**Background**

Our marine ecology group watches how fish and crabs use the seabed at night. We need a seabed camera lander: a free-standing frame with two cameras and a red lamp, lowered on a rope from a small boat and left alone. We build the landers for our own experiments, and each experiment wants its instruments in other places.

**Goals**

- Work at 60 m depth, for up to eight weeks at a time.
- Give 20 hours of scheduled recording, and as much red light, on one charge.
- Let us place and aim each instrument by hand with common tools, and hold that aim when the rope snatches at 3 g.
- Lie still on sand in a current of 0.5 m/s.
- Recharge and read a camera on deck through standard USB plugs, without tools.
- Let us tell the two cameras apart at a glance on deck.

**Constraints**

- At most 45 kg in air, for two people to carry.
- With its instruments set for work, at most 600 mm wide, 700 mm deep and 550 mm high.
- It travels in cases: no piece longer than 500 mm once it is taken apart.
- Our recording software runs on the Raspberry Pi Zero W (board 65 by 30 mm, holes 58 by 23 mm) with the 12-megapixel autofocus camera module (holes 21 by 12.5 mm). Both stay.
- We build 20 landers a year. Materials and outside work should stay under 2,500 euros for each.
- Our workshop has lathes, a milling machine, saws, a welding bay and plastic printers. Local firms cast, mould, bend, laser-cut, galvanise and anodise, and circuit boards come assembled from a board house.

The designer's answer:

**What the sea and the rope ask for**

At 60 m the sea presses with 6 bar. The rope sees the whole lander at 3 g: I expect 37 to 39 kg, so up to 39 × 9.81 × 3 = 1,148 N, and I design for 1,150 N.

The current sets the weight. With 0.4 m² for everything that faces the stream and a drag factor of 1.2, 0.5 m/s pushes with 0.5 × 1,025 × 0.25 × 1.2 × 0.4 = 62 N. If friction on sand is 0.3, the lander must weigh 205 N, or 21 kg, under water.

**A frame that is its own ballast**

Steel tube of 48.3 by 3.2 mm weighs 1.42 kg per 400 mm. Thirteen such tubes, a post and the iron fittings come to about 32 kg, which is 27 kg in water since the tubes flood. The same frame in aluminium would weigh 11 kg, under 7 kg in water, and would need 14 kg of ballast. So the frame is galvanised steel.

Welding would be stiff and cheap in metal, but it needs a jig, doesn't fit the cases and fixes every tube. I use bought handrail clamps, each socket held by a set screw. Every tube is sawn square to 400 mm; only the post, 320 mm long, gets a mitred end.

Tube centres are 450 mm apart both ways. Front and rear have no middle rail, so both cameras look out freely. The side rails sit 131 mm above the ground on tees that slide on the uprights. A crossbar slides the same way on the front and rear top tubes, and the post hangs from it.

**Lifting by the crossbar**

The rope goes round the crossbar beside the post's tee. Taken as simply supported, the bar bends with 1,150 × 450 / 4 = 129 N·m. Its section modulus is 4,800 mm³, so it sees 27 MPa, against a yield of 235 MPa. Weight sets the wall, not strength.

At each top corner one set screw hands about 290 N to the upright, or up to 690 N with crossbar and post both at the end of their travel. Drawn to 39 N·m it presses with roughly 39 / (0.2 × 0.0167) = 11.7 kN. At a friction of 0.15 on two sides that holds 3.5 kN, before its cup point bites. Eight weeks of sea can loosen that grip, since the zinc goes first under the screws. So in front and at the rear a sling of 5 mm polyester cord goes over the top tube and under the bottom tube, which lies 5.9 mm off the ground. The crossbar's tees go round the top tubes, so the load reaches the slings without passing a corner.

If a corner lets go, either sling can carry the full 1,150 N. That is 575 N in each of its two strands, and a knot leaves about half of the cord's 5 kN. A sling is 970 mm round: 4% of stretch and 20 mm in the knot let the top rise by 30 mm, while the uprights sit at least 61 mm deep in their fittings. The slings stand some 70° off the axis of either camera, out of its view, and slide along the tubes by hand when the crossbar or another aim needs the room. They need a look for wear before each lift.

**Aiming without drilling the tubes**

Holes in the tubes would break the zinc and fix the positions. Ball-joint arms aim quickly, but they hold by one small clamped surface, and four bought sets would eat into the 2,500 euros. I use a slotted plate with a vee saddle at each end. One saddle is banded to a tube, the other carries the instrument. The bracket slides and turns on the tube, swings 45° at the foot and tilts 45° at the head; the lamp tilts 42°, where its filter holder meets the plate.

Four M5 bolts on a 60 mm circle, at 3 kN each, hold 4 × 3,000 × 0.03 × 0.15 = 54 N·m. The bands are weaker. Two at 600 N press the tube into the vee with 2,500 N, which holds 2,500 × 0.15 × 0.024 = 9 N·m. They also grip the tube themselves; with 2.7 rad of wrap round the saddle's bridge that adds about 2 × 600 × 2.7 × 0.15 × 0.024 = 12 N·m. The battery, nearly 1.8 kg, asks most when its bracket is turned until it lies level with the rail, 162 mm from the rail's axis: 8.4 N·m at 3 g, and about 10 with its bracket.

The plates are 3 mm stainless 316, laser-cut. The saddles are printed solid in PETG, which needs no tooling at 160 a year. Plastic creeps under a bolt, so a turned steel bush carries the load past it, and an oblong washer spreads each nut over 52 mm². Where bolts lie under a tube they have hexagon heads, for a spanner from the side.

**Two cameras that open by hand**

One central housing would need a wet cable to each camera. Instead each camera has its own pack: 3.7 V × 12.8 Ah × 0.93 / 2.0 W gives 22 hours.

The hull is turned from 6061 tube, 55 mm outside. Pressure asks little: at the seal bores the 5 mm wall sees 0.6 × 27.5 / 5 = 3.3 MPa. The M2.5 end screws set that wall, with 1.25 mm of metal on each side of their holes behind the chamfers. The window's seat and the rear ring each seal in the hull with two O-rings, and the screw holes end before the inner one.

The acrylic window is 6 mm thick and rests on a seat with a 17 mm hole, so it hardly bends. One camera has a plain grey front ring. The other has a red one that reaches back over the hull, so they can't be confused.

Behind, an acetal plug unscrews by hand and bares USB-C for charging, micro-USB for data, and a button. The recess is 29 mm wide, which passes the largest standard plug of either kind, but only one at a time. A relief valve in the plug opens at 1 bar, in case a cell vents. The plug has a single O-ring, which must be wiped and greased whenever it is opened.

Inside, a printed chassis carries the camera module, computer and power board, with the pack tied below. Spring pins on a contact board press on the computer from below, so a failed one is swapped without soldering. Two turned pilot pins set it within 0.08 mm. Focus is by the module's own coil.

**Light with its own clock**

Four watts for 20 hours need a bigger pack: 3.7 × 25.6 × 0.93 / 4 = 22 hours. It lies in an acrylic tube of 90 mm, clear so that water shows before anyone opens it. At the seals the 6 mm wall sees 0.6 × 45 / 6 = 4.5 MPa. Screws in acrylic start cracks, so a nylon cord in a groove locks each aluminium cap. The groove lies outside the seals, with sea on both sides.

A bought dive torch gives the light. A milled acetal holder grips a groove in its head and carries a red acrylic disc under a ring. The lead to the torch is 5 mm thick and stays inside the frame, tied to the battery's plate, the lamp's plate and the right rail. It must be tied anew when those brackets move.

No cable joins lamp and cameras. Clocks of 2 ppm part by at most 0.35 s a day, or 20 s in eight weeks, so the lamp's schedule starts early and ends late by that much.

**Keeping metals apart**

Rubber-lined bands keep stainless steel off the anodised housings. The end screws go in with insulating PTFE paste, renewed at each service. The tube bands and set screws lie bare on the zinc, which will go there first. Two stainless screw points also touch the torch's anodising, and need a look at each service.

**Putting it together**

Elbows go on the bottom tubes, then the uprights, then the side rails slide down. The top square is built on the bench with crossbar and post, lowered on, squared and tightened. Each camera's electronics hang on its rear ring and slide in as one unit. Instruments are banded into their brackets, the brackets to the frame, and the lamp's lead and the two slings are tied last.

**Check against the brief**

The inward place for an outward-looking lamp is still missing from the model below.

- 60 m: to be tested. The stresses above are low, but each hull needs a pressure test, and the torch, vent and penetrator must be bought for that depth.
- Eight weeks: to be tested. Paste and zinc are the points to watch, and a lift with the corner screws slack has to show that the slings hold.
- 20 hours: to be tested. I calculate 22 hours for cameras and lamp, but cold water and eight weeks of standby both draw on that margin. Both losses have to be worked out; if they take more than 9% of the charge, the packs need cells of the same size with more capacity, since the camera hull has no room for larger ones.
- Placing and aiming by hand: met, with keys, spanners and a torque wrench; the lamp's lead then needs new ties.
- Aim at 3 g: met by calculation with freshly drawn bands, 21 N·m against 10; wet friction is to be tested. It isn't shown after eight weeks: 600 N stretches a tube band by under 0.1 mm, so creep in the PETG saddle can take much of its pull. What remains has to be measured on a soaked saddle; if it is less than half, the bands need springs. A snag of about 140 N at 150 mm turns a bracket on its tube. I accept that, since the instrument gives way instead of breaking.
- Current of 0.5 m/s: met by calculation, 27 kg against 21; to be tested on sand.
- USB without tools: met for the cameras, one plug at a time. The lamp's battery needs its cap levered out.
- Telling the cameras apart: met.
- 45 kg: met at an estimated 37 to 39 kg.
- Size: met with the instruments inside the frame and the lamp looking forward: 522 mm wide, about 600 mm deep with the lamp, which reaches some 80 mm out in front, and 460 mm high. Missed with the lamp turned outward, which can pass the 600 mm of width. For that aim its foot must move inward to the crossbar, set near the middle, and the length of its lead has to be worked out.
- Longest piece: met at 400 mm.
- The group's computer and camera module: met; both fit their hole patterns.
- 20 a year: met, with no tooling to pay off.
- 2,500 euros: not costed; materials and outside work have to be priced for 20 landers before release. Bought clamps, one length for all tubes but the post, laser-cut plates and printed saddles serve it.

design.py (build123d, millimetres) builds the pieces and their assembly, and ends with product, the parts list, where each made piece names the folder of its shop programs. Its other words: bodies: what moves as one, the first standing still; joins: how the copies of a body hold; joints: a tree, each at 0 in the pose drawn; stops: copies that meet at the end of a range; cables: drawn only; order: each copy with the way it comes from, and how far; show: about six seconds of the product at work; limbs: a latch, tab or flap that bends as part of its piece; yearly: how many are made in a year; spec: the ratings, loads, sizes and flows of such a product; drives: what moves each axis; tools: tool points with their payload. Part 1 of 3:

FILE: design.py
"""Seabed camera lander: a frame of galvanised tube and screw-clamped fittings, with two cameras, a red lamp and its battery housing on slotted brackets."""

from collections import defaultdict
from math import asin, atan, cos, degrees, radians, sin, sqrt, tan

from build123d import *


# Frame; its fittings are catalogue tube clamps for DN 40
TUBE_D, TUBE_WALL = 48.3, 3.2  # EN 10255 medium tube, DN 40
TUBE_L, POST_L, POST_MITRE = 400, 320, 40
SOCKET_D, SOCKET_BORE, SOCKET_L = 60, 50, 68  # passes the largest DN 40 tube, as cast and galvanised; the length runs from the crossing to the mouth
TUBE_SETBACK = 25  # a rail stops this far short of the crossing
UPRIGHT_SEAT = 7  # an upright stands this far above the crossings of its elbow and its corner
BRANCH_D, SLEEVE_L = 59, 66
CROTCH_R, ELBOW_BULGE, ELBOW_WALL = 4, 8.5, 6.5
CAST_FILLET, BOSS_FILLET, MOUTH_R = 3, 2, 1.2
BALL_D, CORNER_DRAFT, RIB_L, RIB_DRAFT = 61.2, 1, 40, 1.5
BOSS_AT, BOSS_D, BOSS_TOP, BOSS_DRAFT = 54, 22, 35.5, 5
SET_D, SET_PITCH, SET_L, SET_KEY = 16.66, 1.337, 12, 8  # ISO 228 G3/8
SET_BITE, SOCKET_PLAY = 0.04, 0.75  # the cup point bites into the tube, and pushes it so far to the socket's far wall
CORNER_PLAY = 0.53  # the same along each axis of a corner
SPAN = TUBE_L + 2 * TUBE_SETBACK
FOOT_Z = SOCKET_D / 2
RAIL_Z = FOOT_Z + SOCKET_L + SLEEVE_L / 2
TOP_Z = FOOT_Z + TUBE_L
SLING_D, SLING_AT, SLING_PLAY = 5, 50, 0.3  # polyester cord for 5 kN, this far to the right of the middle; it fits between a bottom tube and the ground

# Brackets
PLATE_W, PLATE_T, PLATE_PITCH = 100, 3, 120
LUG_AT, LUG_R, LUG_HOLE = 48, 11, 9
SLOT_R, SLOT_W, SLOT_ARC = 30, 5.4, 45
BOLT_D, BOLT_L, WASHER_T = 5, 20, 1  # drawn with 4 N m to 3 kN, which saddle and bush share; four hold 54 N m when wet
NUT_AF, NUT_PLAY, NUT_SEAT = 8, 0.2, 7.2  # the pocket's floor lies this far above the saddle's back, on a whole layer
NUT_WASHER_L, NUT_WASHER_T, NUT_WASHER_R = 12, 1.2, 2  # an oblong washer, as wide as the nut, bears on 52 mm2 of that floor
BUSH_D, BUSH_BORE, BUSH_FLANGE_D, BUSH_FLANGE_T, BUSH_PLAY = 7, 5.3, 10, 1, 0.2  # a steel bush between plate and washer limits the squeeze on the plastic
BUSH_NIP = 0.1  # the washer squeezes the saddle onto the plate by this much before it meets the bush
BUSH_L = NUT_SEAT - BUSH_NIP
SADDLE_W, VEE_DEPTH, VEE_ANGLE = 64, 6, 140
TUBE_SADDLE_L, TUBE_SADDLE_T = 62, 24
SADDLE_L, SADDLE_T = 84, 20
BAND_W, BAND_T, BAND_PITCH, BAND_OUTER = 12, 0.7, 15, 33.5
BRIDGE_W, BRIDGE_R, BAND_GROOVE, TUNNEL_MOUTH, TUNNEL_PLAY = 34, 4, 1.6, 59, 0.4  # the band's way through a saddle
WORM_D, WORM_L, WORM_AF = 9, 20, 7
LINER_T, LINER_W, LINER_ARC = 1, 14, 250
BAND_GRIP = 0.1  # a band is drawn this much closer than what it holds; it pulls 600 N on a tube and 300 N on an instrument

# Camera; its stations run from the front face to the rear
CAM_D, CAM_L = 55, 226
CAM_BORE, SEAL_BORE, SEAL_PLAY, SPIGOT_ROOM = 43, 45, 0.2, 0.5  # the anodising takes half of the play
FRONT_RING_L, REAR_RING_L, SPIGOT_L = 9, 14, 12
RING_EDGE_R, APERTURE_D, LEAD_IN, EDGE_BREAK, SEAL_LEAD_IN = 3, 30, 0.6, 0.4, 1
RAMP = 2  # a bore that a seal enters narrows by 1 in 2
END_PCD, END_SCREWS, END_SCREW_D, END_HOLE, END_NOTCH = 50, 6, 2.5, 2.8, 5
FRONT_SINK, REAR_SINK, FRONT_SCREW_L, REAR_SCREW_L = 2.5, 1.5, 12, 18
END_TAP_DEPTH, END_DRILL_DEPTH = 6.3, 7.7  # the wet holes end short of the inner seal
STACK_TAP_DEPTH, STACK_DRILL_DEPTH = 9.5, 11
WINDOW_D, WINDOW_T, WINDOW_PLAY = 40, 6, 0.6
SEAL_ID, SEAL_CORD, GROOVE_D, GROOVE_W, GROOVES_AT = 42, 1.5, 42.6, 2, (2.5, 8.5)
FACE_SEAL_ID, FACE_CORD, FACE_GROOVE_W, FACE_GROOVE_DEPTH = 32, 2, 2.7, 1.5
SEAT_WEB, SEAT_POCKET, LENS_HOLE = 3.5, 39.5, 17
PLUG_THREAD, PLUG_PITCH, PLUG_THREAD_L, RELIEF_W, RECESS_D = 32, 1.5, 9.5, 2.5, 29  # M32 x 1.5
PLUG_D, PLUG_T, PLUG_NOSE_L, PLUG_RELIEF_D, RING_RELIEF_D, RING_MOUTH = 38, 3, 22, 29.4, 32.4, 1.2
PLUG_PLAY, CREST_PLAY, FLANK_PLAY = 0.3, 0.2, 0.4  # off the diameters of nose and thread: wet and warm, the acetal grows by 0.2
PLUG_SEAL_ID, PLUG_CORD, PLUG_GROOVE_D, PLUG_GROOVE_W, PLUG_GROOVE_AT = 25, 2, 25.8, 2.65, 16.5
GRIP_L, GRIP_W, GRIP_H, GRIP_R, GRIP_EDGE_R, GRIP_HOLE, GRIP_SINK = 35, 10, 10, 2.5, 1, 5, 7
VALVE_D, VALVE_PITCH, VALVE_L, VALVE_HEAD_D, VALVE_HEAD_T, VALVE_KEY, VALVE_HOLE_L, VALVE_OUTLET = 8, 1.25, 12, 12, 2, 4, 18, 4  # an M8 relief valve in the plug's nose blows off through the grip's hole
HOOD_D, HOOD_L, HOOD_PLAY = 58, 36, 0.4  # the red front ring reaches back over the tube
REAR_AT = CAM_L - GRIP_H - PLUG_T - REAR_RING_L
CAM_TUBE_L = REAR_AT - FRONT_RING_L

# Camera's inside
CHASSIS_D, WALL_T, DECK_T, DECK_W, DECK_Y = 42.4, 3, 2.5, 40, 3.6
DECK_RIB_W, DECK_RIB_H, DECK_RIB_L, DECK_RIB_X, LEAD_WINDOW, LEAD_WINDOW_L = 3, 2.8, 33, 17.5, 26, 14
STACK_PCD, STACK_OPENING = 35, 29
PANEL_T, PANEL_POST_H, PANEL_POST_D = 2, 2.8, 6
USB_C_H, USB_MICRO_H = 5.5, 5  # the upright receptacles: both mouths stand just proud of the panel
BUTTON_Y, BUTTON_W, BUTTON_ROOT, BUTTON_SLOT, BUTTON_T, BUTTON_GAP, SWITCH_H = 4, 9, 13.8, 0.6, 0.8, 0.35, 2.5  # for a C&K PTS810 switch
BUTTON_SWING = 4
USB_C, USB_MICRO = (9.6, 4.9), (8.8, 3.8)  # openings for USB Type-C and Micro-B receptacles
USB_C_X, USB_MICRO_X, PORT_Y = 5.8, -5, -4.5  # used in turn: the recess passes the largest plug body of either standard, 12.35 x 6.5 or 10.6 x 8.5
PCB_T, PCB_HOLE = 1.6, 2.7
POST_D, POST_H, PILOT_D, PILOT_DEPTH, TAPPING_D, TAPPING_L = 5, 4, 1.7, 5.4, 2, 6
MODULE_W, MODULE_H, MODULE_T, MODULE_FOOT = 25, 24, 1, 9.5  # the edge with the ribbon's socket lies this far below the lens
MODULE_POST_D, MODULE_POST_H, MODULE_SOCKET = 4.4, 4.8, (20, 5.5, 2.6)  # the ribbon climbs between the posts, behind the socket
RIBBON_W, RIBBON_T, RIBBON_R, RIBBON_DROP, RIBBON_SLOT = 16, 0.3, 1.5, 15, 5  # Raspberry Pi Zero camera cable, 50 long, 11.5 wide at the computer, with both rows of contacts on one face
LENS_D, LENS_H, MOTOR_W, MOTOR_H, FOCUS_TRAVEL = 7, 7, 10.8, 4, 0.4
MODULE_HOLE = 2.2
MODULE_HOLES = [(x, y) for x in (-10.5, 10.5) for y in (0, 12.5)]  # Raspberry Pi camera pattern, 21 x 12.5
PI_L, PI_W, PI_T, PI_HOLES, PI_AT = 65, 30, 1.4, (23, 58), 62  # Raspberry Pi Zero pattern
PI_X, PI_USB_OVER, PI_HDMI_OVER, PI_RIBBON_OVER = -1.5, 1.8, 0.7, 1.2  # its sockets overhang the board, so it lies toward its header's side: they reach 20.8 from the axis
PI_HOLE, PI_RIBBON_H = 2.75, 1.3
PILOT_PIN_D, PILOT_PIN_L, PILOT_PIN_HOLE, PILOT_PIN_PLAY, PILOT_PIN_FOOT = 2.65, 2.4, 3, 0.05, 0.7  # two pins in the contact board set the computer on the spring pins within 0.08
SPRING_PIN_L, SPRING_TIP_D, SPRING_HEAD_D = 4, 0.9, 1.5  # free length; domed tips press on pads, and flat heads on the rings of the header's holes
GPIO_X, GPIO_PITCH, GPIO_ROWS, GPIO_HOLE = -11.5, 2.54, 20, 1
PI_USB_PADS = [(13.1, 7.8), (13.1, 9.95)]  # test pads PP23 and PP22 under its USB socket
POWER_L, POWER_W, POWER_HOLES, POWER_AT = 62, 30, (23, 34), 131
POWER_PADS_Y, POWER_PADS_PITCH, POWER_PAD_COUNT = 20.5, 3.5, 6  # gold pads under the power board, two for each pole
CONTACT_L, CONTACT_W, CONTACT_T, CONTACT_AT, CONTACT_HOLE = 116, 37, 0.8, 86, 5.3  # the contact board lies on the deck; its spring pins press on computer and power board from below
CONTACT_SOCKET_X, CONTACT_SOCKET_AT = 4, 128  # its socket for the data lead
CELL_D, WRAP_T, PACK_L, PACK_AT, TIES_AT = 18.4, 0.1, 134, 94, (-46, 46)  # 18650 cells, two in line, and their protection circuit
TIE_W, TIE_T = 2.5, 1
PACK_SOCKET_X, PACK_PITCH, PACK_SOCKET_H = 8.5, 1.5, 1  # Molex Pico-Lock socket on the power board, 3 A a pin
PORT_SOCKET_X, LAMP_SOCKET_X, SOCKET_PITCH, SOCKET_H = -4.5, -2, 2, 2.4  # JST PH sockets, 2 A a pin
DATA_SOCKET_X, DATA_SOCKET_H, DATA_SOCKET_L, DATA_D = 7.5, 1.6, 4.3, 1.6  # JST SH sockets, and the five-core USB lead
HARNESS_AT, DATA_AT = (0, 9), (0, 1.5)  # sockets on the back of the port board
SACHET = (16, 3.5, 40)
FRONT_WALL_AT = FRONT_RING_L + SPIGOT_L + 2
PANEL_AT = REAR_AT - SPIGOT_L
PORT_BOARD_AT = PANEL_AT - PANEL_T - PANEL_POST_H - PCB_T
REAR_WALL_AT = PORT_BOARD_AT - WALL_T
MODULE_AT = FRONT_WALL_AT - MODULE_POST_H
RIBBON_Y = DECK_Y + DECK_T + POST_H + PI_T + PI_RIBBON_H / 2

# Battery housing; its stations run from the front of the clear tube to the rear
HOUSING_D, HOUSING_BORE, HOUSING_SEAT, HOUSING_L = 90, 74, 78, 280  # the cast bore strays by 1.2 a side: the seats clean up, and the carrier passes
HOUSING_MOUTH, HOUSING_MOUTH_L, CAP_COLLAR_L = 79.4, 8, 7.5  # wider than the seals, which so pass the cord's groove untouched
CAP_T, CAP_EDGE_R, CAP_SPIGOT_L, CAP_POCKET, CAP_WEB = 7, 2, 28, 54, 10
CAP_SEAL_ID, CAP_CORD, CAP_GROOVE_D, CAP_GROOVE_W, CAP_GROOVES_AT = 72, 3, 73, 4, (11, 18)
PRY_W, PRY_H, PRY_DEPTH, PRY_R = 16, 3, 5, 3.5  # two notches under a cap's flange take a plastic lever
CORD_D, CORD_AT, CORD_GROOVE_W, CORD_DEPTH, CORD_SLOT_END, CORD_ARC, CORD_TAIL = 2, 3.5, 2.5, 1.2, 3, 330, 24  # a cord locks each cap into the tube
PULL_L, PULL_W, PULL_T, CORD_TURN = 16, 12, 3, -160  # the cord's tab, and where it enters the tube, clear of the notches
CORDS_AT = (CORD_AT + CORD_GROOVE_W / 2, HOUSING_L - CORD_AT - CORD_GROOVE_W / 2)
CAP_PORT, CAP_PCD = 10, 62  # M10 bulkhead thread
CARRIER_D, CARRIER_L, CARRIER_W, CARRIER_Y, CARRIER_SCREW_L = 70, 200, 62, 12, 8
BIG_PACK_AT, TIMER_AT, CHARGE_PORT_Y = 90, 130, 9  # from the carrier's front, and above its axis
VENT_D, VENT_L, LEAD_D = 17, 21, 5
LEAD_TIE_Y, LEAD_RISE_Y, PLATE_TIE_AT = -128, -153, 48  # the lead is tied under the right rail, climbs its inner side, and is tied to each plate this far above the foot
EYE_WEB = LUG_R - sqrt(LUG_HOLE ** 2 - TIE_W ** 2) / 2  # what a tie through a plate's eye goes round

# Lamp; its stations run from the front of the filter holder to the rear
TORCH_D, TORCH_L, TORCH_HEAD_D, TORCH_HEAD_L, REFLECTOR_D = 34, 152, 38, 34, 28
TORCH_GROOVE_W, TORCH_GROOVE_DEPTH, TORCH_GROOVES_AT = 1.5, 0.8, (14, 18, 22)
HOLDER_W, HOLDER_H, HOLDER_T, HOLDER_EDGE, HOLDER_R = 85, 90, 12, 2.5, 4
FILTER_D, FILTER_T, FILTER_SEAT, FILTER_PLAY, FILTER_OFFSET = 60, 2, 2.2, 0.5, 8
FILTER_RING_D, FILTER_OPENING, FILTER_RING_T, FILTER_RECESS, TAB_R, TAB_ANGLE = 66, 56, 4.5, 3, 4.5, 35
RING_PLAY, TAB_ROOM, TAB_FILLET, TAB_SCREW_L = 0.2, 1.5, 1.5, 10
COLLAR_D, COLLAR_L, COLLAR_PLAY = 54, 10, 0.2  # a collar behind the holder reaches over the torch's first groove
GRUB_D, GRUB_L, GRUB_TIP, GRUB_SINK = 4, 8, 0.4, 0.58  # two cone points sit this deep in that groove
GRUB_AT = FILTER_RECESS + TORCH_GROOVES_AT[0] + TORCH_GROOVE_W / 2

# Settings
POST_SWING = 5
CAMERA_FOOT_DROP, CAMERA_AHEAD = 138, 97
SIDE_FOOT_Y, SIDE_AHEAD = 82, 132
BATTERY_FOOT_Y, BATTERY_AHEAD, BATTERY_TILT = 88, 207, 4
LAMP_FOOT_Z, LAMP_AHEAD, LAMP_TILT, LAMP_TURN = RAIL_Z + SLEEVE_L / 2 + TUBE_SADDLE_L / 2, 120, 9, 8

BASE = (Align.CENTER, Align.CENTER, Align.MIN)
TOP = (Align.CENTER, Align.CENTER, Align.MAX)


def vee_height(diameter, thickness):
    """From a saddle's back to the axis of the round that lies in its vee."""
    return thickness - VEE_DEPTH + diameter / 2 / sin(radians(VEE_ANGLE / 2))


def frame_at(origin, x_dir, z_dir):
    return Plane(origin, x_dir, z_dir).location


def ring_of(diameter, count, start=90):
    return [(diameter / 2 * cos(radians(start + 360 * k / count)), diameter / 2 * sin(radians(start + 360 * k / count))) for k in range(count)]


def under_computer(spots):
    """Where spots of the computer lie on the contact board."""
    return [(x + PI_X, y + CONTACT_AT - PI_AT) for x, y in spots]


def under_power_board(spots):
    return [(x, y + CONTACT_AT - POWER_AT) for x, y in spots]


BOLTS = ring_of(2 * SLOT_R, 4, SLOT_ARC)
END_HOLES = ring_of(END_PCD, END_SCREWS)
STACK_HOLES = ring_of(STACK_PCD, 3)
CAP_HOLES = ring_of(CAP_PCD, 4, 45)
TAB_AT, = ring_of(FILTER_RING_D, 1, TAB_ANGLE)
PI_POSTS, POWER_POSTS = ([(x * across / 2, y * along / 2) for x in (-1, 1) for y in (-1, 1)] for across, along in (PI_HOLES, POWER_HOLES))
GPIO_PINS = [(GPIO_X + side * GPIO_PITCH / 2, (row - (GPIO_ROWS - 1) / 2) * GPIO_PITCH) for row in range(GPIO_ROWS) for side in (1, -1)]  # from pin 1
PI_SCREWS, PI_PILOTS = ([(x, y) for x, y in PI_POSTS if x * y * side > 0] for side in (1, -1))  # the screws take the diagonal on which the spring pins push
POWER_PADS = [((k - (POWER_PAD_COUNT - 1) / 2) * POWER_PADS_PITCH, POWER_PADS_Y) for k in range(POWER_PAD_COUNT)]
CONTACT_HOLES = under_computer(PI_SCREWS) + under_power_board((x, y) for x, y in POWER_POSTS if y > 0)
CONTACT_PILOTS = under_computer(PI_PILOTS)

# Each boss of a fitting: a point on its socket's axis, and the way that it faces
ELBOW_BOSSES = [Plane((BOSS_AT, 0, 0), z_dir=(0, 0, 1)), Plane((0, BOSS_AT, 0), z_dir=(0, 0, 1))]
TEE_BOSSES = [Plane((BOSS_AT, 0, 0), z_dir=(0, 0, 1)), Plane.XY]
CORNER_BOSSES = [*ELBOW_BOSSES, Plane((0, 0, BOSS_AT), (0, 0, 1), (1, 1, 0))]


# ---------------------------------------------------------------- frame
def make_tube():
    with BuildPart() as tube:
        with BuildSketch():
            Circle(TUBE_D / 2)
            Circle(TUBE_D / 2 - TUBE_WALL, mode=Mode.SUBTRACT)
        extrude(amount=TUBE_L)
    return tube.part


def make_post():
    with BuildPart() as post:
        with BuildSketch():
            Circle(TUBE_D / 2)
            Circle(TUBE_D / 2 - TUBE_WALL, mode=Mode.SUBTRACT)
        extrude(amount=POST_L + 1)
        split(bisect_by=Plane((TUBE_D / 2, 0, POST_L), z_dir=(-sin(radians(POST_MITRE)), 0, cos(radians(POST_MITRE)))), keep=Keep.BOTTOM)
    return post.part


def boss():
    """A set screw's boss, standing on z from inside the socket's wall."""
    height = BOSS_TOP - SOCKET_BORE / 2 + CAST_FILLET
    with BuildPart() as part:
        with Locations((0, 0, BOSS_TOP)):
            Cone(BOSS_D / 2 + height * tan(radians(BOSS_DRAFT)), BOSS_D / 2, height, align=TOP)
        fillet(part.edges().group_by(Axis.Z)[-1], MOUTH_R)
    return part.part


def socket_mouths(part):
    """The outer rims of a fitting's mouths."""
    return [e for e in part.edges().filter_by(GeomType.CIRCLE) if e.radius > BRANCH_D / 2 - 0.1 and max(map(abs, e.arc_center)) > SOCKET_L - 0.1]


def bend_of_elbow(wall):
    """The bend between an elbow's sockets: tight inside, full outside."""
    centre = SOCKET_D / 2 + CROTCH_R
    with BuildPart() as bend:
        for angle in (90 * k / 12 for k in range(13)):
            out, across = Vector(-cos(radians(angle)), -sin(radians(angle)), 0), SOCKET_D + ELBOW_BULGE * sin(radians(2 * angle)) ** 2
            with BuildSketch(Plane(Vector(centre, centre, 0) + out * (CROTCH_R + across / 2), out, out.cross(Vector(0, 0, 1)))):
                Ellipse(across / 2 - wall, SOCKET_D / 2 - wall)
        loft()
    return bend.part


def elbow_body():
    start = SOCKET_D / 2 + CROTCH_R
    with BuildPart() as body:
        add(bend_of_elbow(0))
        for plane in (Plane.YZ, Plane.ZX):
            with BuildSketch(plane.offset(start)):
                Circle(SOCKET_D / 2)
            extrude(amount=SOCKET_L - start)
        fillet(socket_mouths(body), MOUTH_R)
        with Locations(*ELBOW_BOSSES):
            add(boss())
        fillet(body.edges(Select.NEW), BOSS_FILLET)
    return body.part


def elbow_bore():
    with BuildPart() as bore:
        add(bend_of_elbow(ELBOW_WALL))
        for plane in (Plane.YZ, Plane.ZX):
            with BuildSketch(plane.offset(UPRIGHT_SEAT)):
                Circle(SOCKET_BORE / 2)
            extrude(amount=SOCKET_L - UPRIGHT_SEAT)
    return bore.part


def tee_body():
    with BuildPart() as body:
        Cylinder(SOCKET_D / 2, SLEEVE_L, rotation=(90, 0, 0))
        with BuildSketch(Plane.YZ):
            Circle(BRANCH_D / 2)
        extrude(amount=SOCKET_L)
        fillet([e for e in body.edges() if e.geom_type not in (GeomType.LINE, GeomType.CIRCLE)], CAST_FILLET)
        fillet(socket_mouths(body), MOUTH_R)
        with Locations(*TEE_BOSSES):
            add(boss())
        fillet(body.edges(Select.NEW), BOSS_FILLET)
    return body.part


def tee_bore():
    with BuildPart() as bore:
        Cylinder(SOCKET_BORE / 2, SLEEVE_L, rotation=(90, 0, 0))
        with BuildSketch(Plane.YZ):
            Circle(SOCKET_BORE / 2 - 0.1)
        extrude(amount=SOCKET_L)
    return bore.part


def corner_rib():
    """The boss of a corner's upright socket runs out as a rib into the crotch."""
    flank = Vector(sin(radians(RIB_DRAFT)), cos(radians(RIB_DRAFT))) * BOSS_D / 2
    with BuildPart() as rib:
        with BuildSketch(Plane(CORNER_BOSSES[2].offset(BOSS_TOP).location * Rot(0, RIB_DRAFT, 0))):
            with BuildLine():
                foot = flank + Vector(-1, tan(radians(RIB_DRAFT))) * RIB_L
                Polyline(flank, foot, (foot.X, -foot.Y), (flank.X, -flank.Y))
                ThreePointArc(flank, (BOSS_D / 2, 0), (flank.X, -flank.Y))
            make_face()
        extrude(amount=BOSS_D * 0.7, dir=-CORNER_BOSSES[2].z_dir)
    return rib.part


def corner_body():
    with BuildPart() as body:
        Sphere(BALL_D / 2, arc_size2=0, align=TOP, rotation=(0, 0, 225))
        Cone(BALL_D / 2, BALL_D / 2 - SOCKET_L * tan(radians(CORNER_DRAFT)), SOCKET_L, align=BASE, rotation=(0, 0, 225))
        for plane in (Plane.YZ, Plane.ZX):
            with BuildSketch(plane):
                Circle(SOCKET_D / 2)
            extrude(amount=SOCKET_L)
        fillet([e for e in body.edges() if e.geom_type not in (GeomType.LINE, GeomType.CIRCLE)], CAST_FILLET)
        fillet(socket_mouths(body), MOUTH_R)
        with Locations(*ELBOW_BOSSES):
            add(boss())
        fillet(body.edges(Select.NEW), BOSS_FILLET)
        add(corner_rib())
        fillet(body.edges(Select.NEW), BOSS_FILLET)
    return body.part


def corner_bore():
    with BuildPart() as bore:
        with BuildSketch(Plane.XY.offset(SOCKET_L)):
            Circle(SOCKET_BORE / 2)
        extrude(amount=-SOCKET_L - UPRIGHT_SEAT - CORNER_PLAY)
        with Locations((0, 0, -1)):
            Sphere(SOCKET_D / 2 - ELBOW_WALL)
        for plane in (Plane.YZ, Plane.ZX):
            with BuildSketch(plane):
                Circle(SOCKET_BORE / 2 - 0.1)
            extrude(amount=SOCKET_L)
    return bore.part


def fitting(body, bore, bosses):
    """A tube clamp as it is sold: galvanised, with its bosses tapped."""
    with BuildPart() as part:
        add(body)
        add(bore, mode=Mode.SUBTRACT)
        with Locations(*(plane.offset(BOSS_TOP + 1) for plane in bosses)):
            Cylinder(SET_D / 2, BOSS_TOP + 1 - SET_D, align=TOP, mode=Mode.SUBTRACT)
    return part.part


def make_elbow():
    return fitting(elbow_body(), elbow_bore(), ELBOW_BOSSES)


def make_tee():
    return fitting(tee_body(), tee_bore(), TEE_BOSSES)


def make_corner():
    return fitting(corner_body(), corner_bore(), CORNER_BOSSES)


def make_set_screw():
    with BuildPart() as screw:
        Cylinder(SET_D / 2, SET_L, align=TOP)
        chamfer(screw.edges().group_by(Axis.Z)[0], 2.5)
        chamfer(screw.edges().group_by(Axis.Z)[-1], 1)
        with BuildSketch():
            RegularPolygon(SET_KEY / 2, 6, major_radius=False)
        extrude(amount=-SET_L / 2, mode=Mode.SUBTRACT)
    return screw.part


# ---------------------------------------------------------------- brackets
def make_bracket_plate():
    with BuildPart() as plate:
        with BuildSketch() as outline:
            with Locations((0, PLATE_PITCH / 2)):
                SlotCenterToCenter(PLATE_PITCH, PLATE_W, rotation=90)
            with Locations((0, -LUG_AT), (0, PLATE_PITCH + LUG_AT)):
                Circle(LUG_R)
            fillet(outline.vertices().filter_by(lambda v: LUG_R / 2 < abs(v.X) < 1.5 * LUG_R), PLATE_T)
            with Locations((0, -LUG_AT), (0, PLATE_PITCH + LUG_AT)):  # lanyard eyes
                Circle(LUG_HOLE / 2, mode=Mode.SUBTRACT)
            for y, start in ((0, SLOT_ARC), (PLATE_PITCH, 0)):
                for k in range(len(BOLTS)):
                    SlotArc(Edge.make_circle(SLOT_R, Plane((0, y, 0)), start + 90 * k, start + 90 * k + SLOT_ARC), SLOT_W, mode=Mode.SUBTRACT)
        extrude(amount=PLATE_T)
    return plate.part


def saddle(length, thickness, tunnels, tunnel_width):
    """A vee block along x, its back on z = 0. A band passes through each tunnel, round the bridge under the vee."""
    with BuildPart() as block:
        with BuildSketch():
            RectangleRounded(length, SADDLE_W, 4)
        extrude(amount=thickness)
        chamfer(block.edges().group_by(Axis.Z)[-1], 1)
        half = VEE_DEPTH * tan(radians(VEE_ANGLE / 2))
        with BuildSketch(Plane.YZ):
            Polygon((0, thickness - VEE_DEPTH), (half, thickness), (-half, thickness), align=None)
        extrude(amount=length / 2, both=True, mode=Mode.SUBTRACT)
        for x in tunnels:
            with BuildSketch(Plane.YZ.offset(x)):
                root = BRIDGE_W / 2 + 2 * BAND_T
                Polygon((-root, 0), (root, 0), (TUNNEL_MOUTH / 2, thickness), (-TUNNEL_MOUTH / 2, thickness), align=None)
                with Locations((0, BAND_GROOVE + thickness)):
                    RectangleRounded(BRIDGE_W, 2 * thickness, BRIDGE_R, mode=Mode.SUBTRACT)
            extrude(amount=tunnel_width / 2 + TUNNEL_PLAY, both=True, mode=Mode.SUBTRACT)
        with BuildSketch(Plane.XY.offset(thickness)):
            with Locations(*BOLTS):
                RectangleRounded(NUT_AF + NUT_PLAY, NUT_WASHER_L + NUT_PLAY, NUT_WASHER_R + NUT_PLAY / 2)  # passes the washer, and holds the nut by its flats
        extrude(amount=NUT_SEAT - thickness, mode=Mode.SUBTRACT)
        with Locations(*BOLTS):
            Cylinder((BUSH_D + BUSH_PLAY) / 2, thickness, align=BASE, mode=Mode.SUBTRACT)
            Cylinder(BUSH_FLANGE_D / 2 + BUSH_PLAY, BUSH_FLANGE_T, align=BASE, mode=Mode.SUBTRACT)
    return block.part


def make_tube_saddle():
    return saddle(TUBE_SADDLE_L, TUBE_SADDLE_T, [0], BAND_PITCH + BAND_W)


def make_instrument_saddle():
    return saddle(SADDLE_L, SADDLE_T, [-BAND_OUTER, BAND_OUTER], BAND_W)


def make_one_band_saddle():
    return saddle(SADDLE_L, SADDLE_T, [0], BAND_W)


def make_saddle_bush():
    """Its flange bears on the plate at z = 0, and the nut's washer comes down on its far end"""
    with BuildPart() as bush:
        Cylinder(BUSH_FLANGE_D / 2, BUSH_FLANGE_T, align=BASE)
        Cylinder(BUSH_D / 2, BUSH_L, align=BASE)
        Hole(BUSH_BORE / 2)
    return bush.part


def make_nut_washer():
    with BuildPart() as washer:
        with BuildSketch():
            RectangleRounded(NUT_AF, NUT_WASHER_L, NUT_WASHER_R)
            Circle(BUSH_BORE / 2, mode=Mode.SUBTRACT)
        extrude(amount=NUT_WASHER_T)
    return washer.part


def loop(radius, height, grow):
    """The face that a taut band encloses: round the bridge of a saddle and a round of that radius above it."""
    corner = Vector(BRIDGE_W / 2 - BRIDGE_R, BAND_GROOVE + BRIDGE_R)
    between = Vector(0, height) - corner
    lean = asin((radius - BRIDGE_R) / between.length) - asin(corner.X / between.length)
    out = Vector(cos(lean), -sin(lean))
    low, high, under = corner + out * (BRIDGE_R + grow), Vector(0, height) + out * (radius + grow), corner - Vector(0, BRIDGE_R + grow)
    with BuildSketch() as face:
        with BuildLine():
            Line((0, under.Y), under)
            TangentArc(under, low, tangent=(1, 0))
            Line(low, high)
            RadiusArc(high, (0, height + radius + grow), -radius - grow)
            mirror(about=Plane.YZ)
        make_face()
    return face.sketch


def band(diameter, thickness, liner, worm_angle):
    """A worm-drive band as fitted to a saddle: the worm lies worm_angle from the crown."""
    radius, height = diameter / 2 + liner - BAND_GRIP, vee_height(diameter, thickness)
    inner, outer = loop(radius, height, 0), loop(radius, height, BAND_T)
    crown = Pos(0, 0, height) * Rot(-worm_angle, 0, 0) * Pos(0, 0, radius)
    with BuildPart() as clamp:
        with BuildSketch(Plane.YZ):
            add(outer)
        extrude(amount=BAND_W / 2, both=True)
        with Locations(crown):
            with Locations((0, 0, BAND_T + 1)):
                Box(BAND_W + 2, WORM_L * 0.8, 4, align=TOP)
            with Locations((0, 0, BAND_T + WORM_D / 2)):
                Cylinder(WORM_D / 2, WORM_L, rotation=(90, 0, 0))
        with BuildSketch(Plane(crown * Pos(0, -WORM_L / 2, BAND_T + WORM_D / 2) * Rot(90, 0, 0))):
            RegularPolygon(WORM_AF / 2, 6, major_radius=False)
        extrude(amount=6)
        with Locations(crown * Pos(0, -WORM_L / 2 - 6, BAND_T + WORM_D / 2)):
            Box(WORM_D, 3, 1.2, mode=Mode.SUBTRACT)
        with Locations(*(Pos(0, 0, height) * Rot(degrees((WORM_L / 2 + 2.5 * k) / radius) - worm_angle, 0, 0) * Pos(0, 0, radius) for k in range(1, 12))):
            Box(BAND_W / 2, 1, 3 * BAND_T, mode=Mode.SUBTRACT)  # the perforations that the worm runs in
        with BuildSketch(Plane.YZ):
            add(inner)
        extrude(amount=BAND_W, both=True, mode=Mode.SUBTRACT)
    return clamp.part


def make_tube_band():
    return band(TUBE_D, TUBE_SADDLE_T, 0, 45)


def make_camera_band():
    return band(CAM_D, SADDLE_T, LINER_T, 20)


def make_housing_band():
    return band(HOUSING_D, SADDLE_T, LINER_T, 85)


def make_torch_band():
    return band(TORCH_D, SADDLE_T, LINER_T, 55)


def liner(diameter):
    """A rubber strip between band and housing, bent about x, with its middle on +z."""
    with BuildPart() as strip:
        with BuildSketch(Plane.XZ.rotated((-LINER_ARC / 2, 0, 0))):
            with Locations((0, (diameter + LINER_T) / 2 - BAND_GRIP)):
                Rectangle(LINER_W, LINER_T)
        revolve(axis=Axis.X, revolution_arc=LINER_ARC)
    return strip.part


def make_camera_liner():
    return liner(CAM_D)


def make_housing_liner():
    return liner(HOUSING_D)


def make_torch_liner():
    return liner(TORCH_D)


def make_lead_tie():
    """A cable tie about z, round a frame tube and the lead that lies against it on +y"""
    apart, lean = (TUBE_D + LEAD_D) / 2, asin((TUBE_D - LEAD_D) / (TUBE_D + LEAD_D))
    out = Vector(cos(lean), sin(lean))
    with BuildPart() as strap:
        for grow, mode in ((TIE_T, Mode.ADD), (0, Mode.SUBTRACT)):
            low, high = out * (TUBE_D / 2 + grow), Vector(0, apart) + out * (LEAD_D / 2 + grow)
            with BuildSketch():
                with BuildLine():
                    ThreePointArc(low, (0, -TUBE_D / 2 - grow), (-low.X, low.Y))
                    Line((-low.X, low.Y), (-high.X, high.Y))
                    ThreePointArc((-high.X, high.Y), (0, apart + LEAD_D / 2 + grow), high)
                    Line(high, low)
                make_face()
            extrude(amount=TIE_W / 2, both=True, mode=mode)
        with Locations((-TUBE_D / 2, 0, 0)):
            Box(3.6, 5, 4.7, align=(Align.MAX, Align.CENTER, Align.CENTER))
    return strap.part


def strip_tie(width):
    """A cable tie about z, round a strip of bracket plate under y = 0 and the lead that lies on it, flush with its edge at x = 0"""
    radius = LEAD_D / 2
    lean = 2 * atan(radius / (width - radius))
    leaves = (radius * (1 + sin(lean)), radius * (1 + cos(lean)))
    with BuildSketch() as held:
        with BuildLine():
            Polyline((0, radius), (0, -PLATE_T), (width, -PLATE_T), (width, 0), leaves)
            ThreePointArc(leaves, (radius, LEAD_D), (0, radius))
        make_face()
    with BuildPart() as strap:
        with BuildSketch():
            add(held.sketch)
            offset(amount=TIE_T)
            add(held.sketch, mode=Mode.SUBTRACT)
        extrude(amount=TIE_W / 2, both=True)
        with Locations((0, radius - PLATE_T, 0)):
            Box(3.6, 5, 4.7, align=(Align.MAX, Align.CENTER, Align.CENTER))
    return strap.part


def make_plate_tie():
    return strip_tie(PLATE_W)


def make_eye_tie():
    return strip_tie(EYE_WEB)


# ---------------------------------------------------------------- camera
def turned(profile):
    """A body of revolution about z, from its (radius, z) corners."""
    with BuildPart() as part:
        with BuildSketch(Plane.XZ):
            Polygon(*profile, align=None)
        revolve(axis=Axis.Z)
    return part.part


def rims(part, radius, *heights):
    return [e for e in part.edges().filter_by(GeomType.CIRCLE) if abs(e.radius - radius) < 0.01 and any(abs(e.arc_center.Z - z) < 0.01 for z in heights)]


def groove(root_d, outer_d, start, width):
    return turned([(root_d / 2, start), (outer_d / 2, start), (outer_d / 2, start + width), (root_d / 2, start + width)])


def seal_ramp(bore, size, z, way):
    """The lead-in of a bore whose mouth lies at that height, and which runs that way along z."""
    return turned([(0, z), (bore / 2 + size, z), (bore / 2, z + way * RAMP * size), (0, z + way * RAMP * size)])


def screw_notches(face, sink):
    """The seats of an end ring's screw heads, open to the rim, for a face at that height."""
    with BuildPart() as notches:
        with BuildSketch(Plane.XY.offset(face)):
            with PolarLocations(END_PCD / 2 + END_NOTCH / 2, END_SCREWS, 90):
                SlotCenterToCenter(END_NOTCH, END_NOTCH)
        extrude(amount=sink, both=True)
    return notches.part


def make_camera_tube():
    with BuildPart() as tube:
        Cylinder(CAM_D / 2, CAM_TUBE_L, align=BASE)
        Cylinder(CAM_BORE / 2, CAM_TUBE_L, align=BASE, mode=Mode.SUBTRACT)
        Cylinder(SEAL_BORE / 2, SPIGOT_L, align=BASE, mode=Mode.SUBTRACT)
        with Locations((0, 0, CAM_TUBE_L)):
            Cylinder(SEAL_BORE / 2, SPIGOT_L + SPIGOT_ROOM, align=TOP, mode=Mode.SUBTRACT)
        chamfer(rims(tube, CAM_D / 2, 0, CAM_TUBE_L), EDGE_BREAK)
        for z, way, align in ((0, 1, BASE), (CAM_TUBE_L, -1, TOP)):
            add(seal_ramp(SEAL_BORE, LEAD_IN, z, way), mode=Mode.SUBTRACT)
            with Locations(*((x, y, z) for x, y in END_HOLES)):
                Cylinder(END_SCREW_D / 2, END_DRILL_DEPTH, align=align, mode=Mode.SUBTRACT)
    return tube.part


def front_ring(diameter, length):
    """Holds the window on its seat; what is longer than the ring is a skirt over the tube."""
    with BuildPart() as ring:
        Cylinder(diameter / 2, length, align=BASE)
        Cylinder(APERTURE_D / 2, length, align=BASE, mode=Mode.SUBTRACT)
        with Locations((0, 0, FRONT_RING_L)):
            Cylinder((WINDOW_D + WINDOW_PLAY) / 2, WINDOW_T, align=TOP, mode=Mode.SUBTRACT)
            if length > FRONT_RING_L:
                Cylinder((CAM_D + HOOD_PLAY) / 2, length, align=BASE, mode=Mode.SUBTRACT)
        fillet(rims(ring, diameter / 2, 0), RING_EDGE_R)
        chamfer(rims(ring, APERTURE_D / 2, 0) + rims(ring, (WINDOW_D + WINDOW_PLAY) / 2, FRONT_RING_L) + rims(ring, (CAM_D + HOOD_PLAY) / 2, length), LEAD_IN)
        add(screw_notches(0, FRONT_SINK), mode=Mode.SUBTRACT)
        with Locations(*END_HOLES):
            Cylinder(END_HOLE / 2, FRONT_RING_L, align=BASE, mode=Mode.SUBTRACT)
    return ring.part


def make_front_ring():
    return front_ring(CAM_D, FRONT_RING_L)


def make_hooded_ring():
    return front_ring(HOOD_D, HOOD_L)


def make_window():
    with BuildPart() as window:
        Cylinder(WINDOW_D / 2, WINDOW_T, align=BASE)
        chamfer(rims(window, WINDOW_D / 2, 0, WINDOW_T), EDGE_BREAK)
    return window.part


def make_window_seat():
    """Carries the window's pressure load to the tube's shoulder"""
    outer, seal = SEAL_BORE - SEAL_PLAY, FACE_SEAL_ID / 2
    with BuildPart() as seat:
        Cylinder(outer / 2, SPIGOT_L, align=BASE)
        Cylinder(LENS_HOLE / 2, SPIGOT_L, align=BASE, mode=Mode.SUBTRACT)
        with Locations((0, 0, SEAT_WEB)):
            Cylinder(SEAT_POCKET / 2, SPIGOT_L, align=BASE, mode=Mode.SUBTRACT)
        chamfer(rims(seat, outer / 2, SPIGOT_L), EDGE_BREAK)
        for z in GROOVES_AT:
            add(groove(GROOVE_D, SEAL_BORE, z, GROOVE_W), mode=Mode.SUBTRACT)
        add(groove(2 * seal, 2 * (seal + FACE_GROOVE_W), 0, FACE_GROOVE_DEPTH), mode=Mode.SUBTRACT)
    return seat.part


def make_rear_ring():
    """Its shoulder lies on z = 0, the spigot below it."""
    spigot, thread_end = SEAL_BORE - SEAL_PLAY, REAR_RING_L - PLUG_THREAD_L
    with BuildPart() as ring:
        Cylinder(CAM_D / 2, REAR_RING_L, align=BASE)
        Cylinder(spigot / 2, SPIGOT_L, align=TOP)
        Cylinder(RECESS_D / 2, 2 * REAR_RING_L, mode=Mode.SUBTRACT)
        with Locations((0, 0, thread_end - RELIEF_W)):
            Cylinder(PLUG_THREAD / 2, REAR_RING_L, align=BASE, mode=Mode.SUBTRACT)
        fillet(rims(ring, CAM_D / 2, REAR_RING_L), RING_EDGE_R)
        chamfer(rims(ring, spigot / 2, -SPIGOT_L), LEAD_IN)
        chamfer(rims(ring, PLUG_THREAD / 2, REAR_RING_L), RING_MOUTH)
        add(seal_ramp(RECESS_D, LEAD_IN, thread_end - RELIEF_W, -1), mode=Mode.SUBTRACT)
        add(groove(RECESS_D + 2, RING_RELIEF_D, thread_end - RELIEF_W, RELIEF_W), mode=Mode.SUBTRACT)
        for z in GROOVES_AT:
            add(groove(GROOVE_D, SEAL_BORE, -z - GROOVE_W, GROOVE_W), mode=Mode.SUBTRACT)
        add(screw_notches(REAR_RING_L, REAR_SINK), mode=Mode.SUBTRACT)
        with Locations(*END_HOLES):
            Cylinder(END_HOLE / 2, REAR_RING_L, align=BASE, mode=Mode.SUBTRACT)
        with Locations(*((x, y, -SPIGOT_L) for x, y in STACK_HOLES)):
            Cylinder(END_SCREW_D / 2, STACK_DRILL_DEPTH, align=BASE, mode=Mode.SUBTRACT)
    return ring.part


def make_plug():
    """Its flange bears on z = 0."""
    nose, crest = RECESS_D - PLUG_PLAY, PLUG_THREAD - CREST_PLAY
    with BuildPart() as plug:
        Cylinder(PLUG_D / 2, PLUG_T, align=BASE)
        Cylinder(GRIP_L / 2, PLUG_T + GRIP_H, align=BASE)
        Cylinder(crest / 2, PLUG_THREAD_L, align=TOP)
        Cylinder(nose / 2, PLUG_NOSE_L, align=TOP)
        fillet(rims(plug, GRIP_L / 2, PLUG_T + GRIP_H), GRIP_R)
        chamfer(rims(plug, PLUG_D / 2, PLUG_T), LEAD_IN)
        chamfer(rims(plug, crest / 2, -PLUG_THREAD_L) + rims(plug, nose / 2, -PLUG_NOSE_L), SEAL_LEAD_IN)
        add(groove(PLUG_RELIEF_D, PLUG_D, -RELIEF_W, RELIEF_W), mode=Mode.SUBTRACT)
        add(groove(PLUG_GROOVE_D, PLUG_D, -PLUG_GROOVE_AT - PLUG_GROOVE_W, PLUG_GROOVE_W), mode=Mode.SUBTRACT)
        with BuildSketch(Plane.XZ) as grip:
            with Locations((0, PLUG_T)):
                Rectangle(2 * PLUG_D, 2 * PLUG_NOSE_L, align=(Align.CENTER, Align.MAX))
                Rectangle(GRIP_W, GRIP_H, align=(Align.CENTER, Align.MIN))
            fillet(grip.vertices().filter_by(lambda v: abs(v.X) < GRIP_W), GRIP_EDGE_R)
        extrude(amount=PLUG_D, both=True, mode=Mode.INTERSECT)
        with Locations(*(Plane((side * GRIP_W / 2, 0, PLUG_T + GRIP_H / 2), (0, 0, 1), (side, 0, 0)) for side in (-1, 1))):  # for a lanyard or a tommy bar
            CounterSinkHole(GRIP_HOLE / 2, GRIP_SINK / 2, GRIP_W, counter_sink_angle=90)
        with Locations((0, 0, -PLUG_NOSE_L)):
            Cylinder(VALVE_D / 2, VALVE_HOLE_L, align=BASE, mode=Mode.SUBTRACT)
            Cylinder(VALVE_OUTLET / 2, PLUG_NOSE_L + PLUG_T + GRIP_H / 2, align=BASE, mode=Mode.SUBTRACT)
    return plug.part


def make_relief_valve():
    """Its head seals on z = 0, the thread below it; the gas enters by the key's socket"""
    with BuildPart() as valve:
        Cylinder(VALVE_HEAD_D / 2, VALVE_HEAD_T, align=BASE)
        Cylinder(VALVE_D / 2, VALVE_L, align=TOP)
        chamfer(rims(valve, VALVE_D / 2, -VALVE_L) + rims(valve, VALVE_HEAD_D / 2, VALVE_HEAD_T), LEAD_IN)
        with BuildSketch(Plane.XY.offset(VALVE_HEAD_T)):
            RegularPolygon(VALVE_KEY / 2, 6, major_radius=False)
        extrude(amount=-VALVE_KEY, mode=Mode.SUBTRACT)
        with Locations((0, 0, -VALVE_L)):
            Cylinder(VALVE_KEY / 2, VALVE_KEY, align=BASE, mode=Mode.SUBTRACT)
    return valve.part


def make_port_panel():
    """Its outer face lies on z = 0, the posts below it; the button is a tongue that bends, and the lamp shows in its slot, whose end is square"""
    with BuildPart() as panel:
        Cylinder(CHASSIS_D / 2, PANEL_T, align=TOP)
        with Locations(*STACK_HOLES):
            Cylinder(PANEL_POST_D / 2, PANEL_T + PANEL_POST_H, align=TOP)
            Cylinder(END_HOLE / 2, PANEL_T + PANEL_POST_H, align=TOP, mode=Mode.SUBTRACT)
        with Locations((0, BUTTON_ROOT)):
            Box(BUTTON_W + 2 * BUTTON_SLOT, BUTTON_ROOT - BUTTON_Y + BUTTON_W / 2 + BUTTON_SLOT, PANEL_T, align=(Align.CENTER, Align.MAX, Align.MAX), mode=Mode.SUBTRACT)
        with BuildSketch():
            with Locations((0, BUTTON_Y)):
                Circle(BUTTON_W / 2)
                Rectangle(BUTTON_W, BUTTON_ROOT - BUTTON_Y, align=(Align.CENTER, Align.MIN))
        extrude(amount=-BUTTON_T)
        with Locations((0, BUTTON_Y, -BUTTON_T)):
            Cylinder(1.5, PANEL_T + PANEL_POST_H - BUTTON_T - SWITCH_H - BUTTON_GAP, align=TOP)
        with BuildSketch() as ports:
            with Locations((USB_MICRO_X, PORT_Y)):
                Rectangle(*USB_MICRO)
            chamfer(ports.vertices().group_by(Axis.Y)[-1], 0.5)
            with Locations((USB_C_X, PORT_Y)):
                RectangleRounded(*USB_C, 1.5)
        extrude(amount=-PANEL_T, mode=Mode.SUBTRACT)
    return panel.part


def make_port_board():
    with BuildPart() as board:
        Cylinder(CHASSIS_D / 2, PCB_T, align=BASE)
        with Locations(*STACK_HOLES):
            Hole(PCB_HOLE / 2)
    return board.part


def make_power_board():
    with BuildPart() as board:
        with BuildSketch():
            RectangleRounded(POWER_W, POWER_L, 3)
            with Locations(*POWER_POSTS):
                Circle(PCB_HOLE / 2, mode=Mode.SUBTRACT)
        extrude(amount=PCB_T)
    return board.part


def make_contact_board():
    """Located by the posts that pass through it"""
    with BuildPart() as board:
        with BuildSketch():
            RectangleRounded(CONTACT_W, CONTACT_L, 3)
            with Locations(*CONTACT_HOLES):
                Circle(CONTACT_HOLE / 2, mode=Mode.SUBTRACT)
            with Locations(*CONTACT_PILOTS):
                Circle(PILOT_PIN_HOLE / 2, mode=Mode.SUBTRACT)
        extrude(amount=CONTACT_T)
    return board.part


def make_pilot_pin():
    """Its foot is soldered into the contact board, below z = 0; the computer rests on its collar"""
    collar = POST_H - CONTACT_T
    with BuildPart() as pin:
        Cylinder((PILOT_PIN_HOLE - PILOT_PIN_PLAY) / 2, PILOT_PIN_FOOT, align=TOP)
        Cylinder(POST_D / 2, collar, align=BASE)
        Cylinder(PILOT_PIN_D / 2, collar + PILOT_PIN_L, align=BASE)
        chamfer(pin.edges().group_by(Axis.Z)[-1], LEAD_IN)
        chamfer(pin.edges().group_by(Axis.Z)[0], EDGE_BREAK / 2)
    return pin.part


def deck_plane(y, z, x=0):
    """On top of a deck at height y and station z: y of the plane points to the front."""
    return Plane((x, y, z), (1, 0, 0), (0, 1, 0))

def deck_fittings(part, top, boards, pack, tie_x):
    """Posts for each board and slots for the pack's ties, on a deck whose top is at that height."""
    with BuildPart() as deck:
        add(part)
        for x, z, posts in boards:
            with Locations(deck_plane(top, z, x)):
                with Locations(*posts):
                    Cylinder(POST_D / 2, POST_H, align=BASE)
                    with Locations((0, 0, POST_H)):  # blind, so that no screw can reach the cells
                        Cylinder(PILOT_D / 2, PILOT_DEPTH, align=TOP, mode=Mode.SUBTRACT)
        for z in TIES_AT:
            with Locations(deck_plane(top, pack + z)):
                with Locations((-tie_x - 1.5, 0), (tie_x + 1.5, 0)):
                    Box(3, TIE_W + 1, DECK_T, align=TOP, mode=Mode.SUBTRACT)
    return deck.part


def make_chassis():
    """Drawn at the camera's stations: the front wall carries the camera module, the deck the boards, and the pack hangs under it"""
    top = DECK_Y + DECK_T
    with BuildPart() as chassis:
        with BuildSketch(Plane.XY.offset(FRONT_WALL_AT)):
            Circle(CHASSIS_D / 2)
            with PolarLocations(STACK_PCD / 2 + 3, len(STACK_HOLES), 90):  # the driver passes here to the rear wall's screws
                SlotCenterToCenter(6, 6, mode=Mode.SUBTRACT)
            with Locations((0, RIBBON_Y + 1)):
                RectangleRounded(RIBBON_W, RIBBON_SLOT, 1, mode=Mode.SUBTRACT)  # for the ribbon's narrow end
        extrude(amount=WALL_T)
        with BuildSketch(Plane.XY.offset(REAR_WALL_AT)):
            Circle(CHASSIS_D / 2)
            Circle(STACK_OPENING / 2, mode=Mode.SUBTRACT)
            with Locations(*STACK_HOLES):
                Circle(END_HOLE / 2, mode=Mode.SUBTRACT)
        extrude(amount=WALL_T)
        with BuildSketch(Plane.XY.offset(FRONT_WALL_AT + WALL_T)):
            with Locations((0, DECK_Y + DECK_T / 2)):
                Rectangle(DECK_W, DECK_T)
        extrude(amount=REAR_WALL_AT - FRONT_WALL_AT - WALL_T)
        with Locations(deck_plane(top, REAR_WALL_AT - LEAD_WINDOW_L / 2)):
            Box(LEAD_WINDOW, LEAD_WINDOW_L, DECK_T, align=TOP, mode=Mode.SUBTRACT)
        with Locations(*((side * DECK_RIB_X, top, REAR_WALL_AT) for side in (-1, 1))):  # ribs carry the deck past the leads' window
            Box(DECK_RIB_W, DECK_RIB_H, DECK_RIB_L, align=(Align.CENTER, Align.MIN, Align.MAX))
        with Locations(*((x, y, FRONT_WALL_AT) for x, y in MODULE_HOLES)):
            Cylinder(MODULE_POST_D / 2, MODULE_POST_H, align=TOP)
            Cylinder(PILOT_D / 2, 2 * MODULE_POST_H, mode=Mode.SUBTRACT)
    return deck_fittings(chassis.part, top, [(PI_X, PI_AT, PI_SCREWS), (0, POWER_AT, POWER_POSTS)], PACK_AT, CELL_D + WRAP_T)


def make_camera_module():
    """The board's back lies on z = 0, the lens looks to -z, and the ribbon leaves toward -y."""
    with BuildPart() as module:
        with BuildSketch():
            with Locations((0, MODULE_H / 2 - MODULE_FOOT)):
                RectangleRounded(MODULE_W, MODULE_H, 2)
            with Locations(*MODULE_HOLES):
                Circle(MODULE_HOLE / 2, mode=Mode.SUBTRACT)
        extrude(amount=-MODULE_T)
        Box(MOTOR_W, MOTOR_W, MODULE_T + MOTOR_H, align=TOP)  # the voice-coil motor
        with Locations((0, 0, -MODULE_T - 1)):
            Cylinder(LENS_D / 2 + 0.05, MOTOR_H, align=TOP, mode=Mode.SUBTRACT)
        with Locations((0, -MODULE_FOOT, 0)):
            Box(*MODULE_SOCKET, align=(Align.CENTER, Align.MIN, Align.MIN))
    return module.part


def make_camera_lens():
    with BuildPart() as lens:
        with Locations((0, 0, -MODULE_T - 1)):
            Cylinder(LENS_D / 2, LENS_H - 1, align=TOP)
        with Locations((0, 0, -MODULE_T - LENS_H)):
            Cone(2.5, 1, 0.8, align=BASE, mode=Mode.SUBTRACT)
    return lens.part


def make_computer():
    with BuildPart() as computer:
        with BuildSketch():
            RectangleRounded(PI_W, PI_L, 3)
            with Locations(*PI_POSTS):
                Circle(PI_HOLE / 2, mode=Mode.SUBTRACT)
            with Locations(*GPIO_PINS):
                Circle(GPIO_HOLE / 2, mode=Mode.SUBTRACT)
        extrude(amount=PI_T)
        for x, y, size in ((0, PI_L / 2 + PI_RIBBON_OVER - 2.4, (17, 4.8, PI_RIBBON_H)),  # ribbon socket
                           (0, -5, (12, 12, 1.2)),  # processor
                           (3, 10, (4, 3, 0.6)),  # radio
                           (-2, -25, (12, 11.5, 1.4)), (-2, -29, (11, 11, 1)),  # card holder and card
                           (PI_W / 2 + PI_HDMI_OVER - 3.7, -20.1, (7.4, 11.3, 3.2)),  # mini HDMI
                           *((PI_W / 2 + PI_USB_OVER - 2.8, y, (5.6, 8, 2.6)) for y in (8.9, 21.5))):  # micro USB
            with Locations((x, y, PI_T)):
                Box(*size, align=BASE)
    return computer.part


def pack(rows):
    """Shrink-wrapped 18650 cells along z, two abreast, under y = 0."""
    across = CELL_D + 2 * WRAP_T
    with BuildPart() as cells:
        with BuildSketch():
            RectangleRounded(CELL_D + across, across + (rows - 1) * CELL_D, CELL_D / 2, align=(Align.CENTER, Align.MAX))
        extrude(amount=PACK_L / 2, both=True)
        chamfer(cells.faces().filter_by(Axis.Z).edges(), 0.6)
    return cells.part


def tie(rows, deck):
    """A cable tie round a pack and the deck of that thickness that it hangs under."""
    width, depth = 2 * (CELL_D + WRAP_T), rows * CELL_D + 2 * WRAP_T
    with BuildPart() as strap:
        with BuildSketch():
            for grow, mode in ((TIE_T, Mode.ADD), (0, Mode.SUBTRACT)):
                with BuildSketch(mode=Mode.PRIVATE) as face:
                    with Locations((0, (deck - depth) / 2)):
                        Rectangle(width + 2 * grow, depth + deck + 2 * grow)
                    fillet(face.vertices().group_by(Axis.Y)[0], CELL_D / 2 + grow)
                    if grow:
                        fillet(face.vertices().group_by(Axis.Y)[-1], grow)
                add(face.sketch, mode=mode)
        extrude(amount=TIE_W / 2, both=True)
        with Locations((0, -depth, 0)):
            Box(5, 3.6, 4.7, align=(Align.CENTER, Align.MAX, Align.CENTER))
    return strap.part


def make_desiccant():
    with BuildPart() as sachet:
        Box(*SACHET, align=(Align.CENTER, Align.MAX, Align.CENTER))
        fillet(sachet.edges(), 1.2)
    return sachet.part


# ---------------------------------------------------------------- battery housing
def make_clear_tube():
    with BuildPart() as tube:
        Cylinder(HOUSING_D / 2, HOUSING_L, align=BASE)
        Cylinder(HOUSING_BORE / 2, HOUSING_L, align=BASE, mode=Mode.SUBTRACT)
        for z, way, align in ((0, 1, BASE), (HOUSING_L, -1, TOP)):
            with Locations((0, 0, z)):
                Cylinder(HOUSING_SEAT / 2, CAP_SPIGOT_L + SPIGOT_ROOM, align=align, mode=Mode.SUBTRACT)
                Cylinder(HOUSING_MOUTH / 2, HOUSING_MOUTH_L, align=align, mode=Mode.SUBTRACT)
            add(seal_ramp(HOUSING_SEAT, (HOUSING_MOUTH - HOUSING_SEAT) / 2, z + way * HOUSING_MOUTH_L, way), mode=Mode.SUBTRACT)
        chamfer(rims(tube, HOUSING_MOUTH / 2, 0, HOUSING_L), LEAD_IN)
        for z in CORDS_AT:
            add(groove(HOUSING_BORE, HOUSING_MOUTH + 2 * CORD_DEPTH, z - CORD_GROOVE_W / 2, CORD_GROOVE_W), mode=Mode.SUBTRACT)
            chamfer(rims(tube, HOUSING_MOUTH / 2, z - CORD_GROOVE_W / 2, z + CORD_GROOVE_W / 2), EDGE_BREAK)
        with BuildSketch(Plane.XZ.offset(HOUSING_MOUTH / 2 - CORD_DEPTH)):  # the cord enters by a slot on a tangent, outside the seals
            with Locations(*((CORD_SLOT_END + CORD_TAIL / 2, z) for z in CORDS_AT)):
                SlotCenterToCenter(CORD_TAIL, CORD_GROOVE_W)
        extrude(amount=HOUSING_D / 2, mode=Mode.SUBTRACT)
    return tube.part


def make_locking_cord():
    with BuildPart() as cord:
        with BuildLine():
            Line((CORD_TAIL, -HOUSING_MOUTH / 2), (0, -HOUSING_MOUTH / 2))
            CenterArc((0, 0), HOUSING_MOUTH / 2, -90, -CORD_ARC)
        with BuildSketch(Plane.YZ.offset(CORD_TAIL)):
            with Locations((-HOUSING_MOUTH / 2, 0)):
                Circle(CORD_D / 2)
        sweep()
        with BuildSketch(Plane.XZ.offset(HOUSING_MOUTH / 2)):  # the tab is pulled by, and stops the cord going in too far
            with Locations((CORD_TAIL, 0)):
                RectangleRounded(PULL_L, PULL_W, PULL_T, align=(Align.MIN, Align.CENTER))
            with Locations((CORD_TAIL + PULL_L - PULL_W / 2, 0)):
                Circle(PULL_W / 4, mode=Mode.SUBTRACT)
        extrude(amount=PULL_T / 2, both=True)
    return cord.part


def make_end_cap():
    """Its shoulder lies on z = 0, the spigot below it."""
    spigot, collar = HOUSING_SEAT - SEAL_PLAY, HOUSING_MOUTH - SEAL_PLAY
    with BuildPart() as cap:
        Cylinder(HOUSING_D / 2, CAP_T, align=BASE)
        Cylinder(collar / 2, CAP_COLLAR_L, align=TOP)
        add(seal_ramp(spigot, (collar - spigot) / 2, -CAP_COLLAR_L, -1))
        Cylinder(spigot / 2, CAP_SPIGOT_L, align=TOP)
        with Locations((0, 0, CAP_T - CAP_WEB)):
            Cylinder(CAP_POCKET / 2, CAP_SPIGOT_L, align=TOP, mode=Mode.SUBTRACT)
        fillet(rims(cap, HOUSING_D / 2, CAP_T), CAP_EDGE_R)
        chamfer(rims(cap, spigot / 2, -CAP_SPIGOT_L), SEAL_LEAD_IN)
        for z in CAP_GROOVES_AT:
            add(groove(CAP_GROOVE_D, HOUSING_SEAT, -z - CAP_GROOVE_W, CAP_GROOVE_W), mode=Mode.SUBTRACT)
        add(groove(HOUSING_MOUTH - 2 * CORD_DEPTH, HOUSING_MOUTH, -CORD_AT - CORD_GROOVE_W, CORD_GROOVE_W), mode=Mode.SUBTRACT)
        with BuildSketch():
            with PolarLocations(HOUSING_D / 2, 2):
                RectangleRounded(2 * PRY_DEPTH, PRY_W, PRY_R)
        extrude(amount=PRY_H, mode=Mode.SUBTRACT)
        Hole(CAP_PORT / 2)
        with Locations(*((x, y, -CAP_SPIGOT_L) for x, y in CAP_HOLES)):
            Cylinder(END_SCREW_D / 2, END_DRILL_DEPTH, align=BASE, mode=Mode.SUBTRACT)
    return cap.part
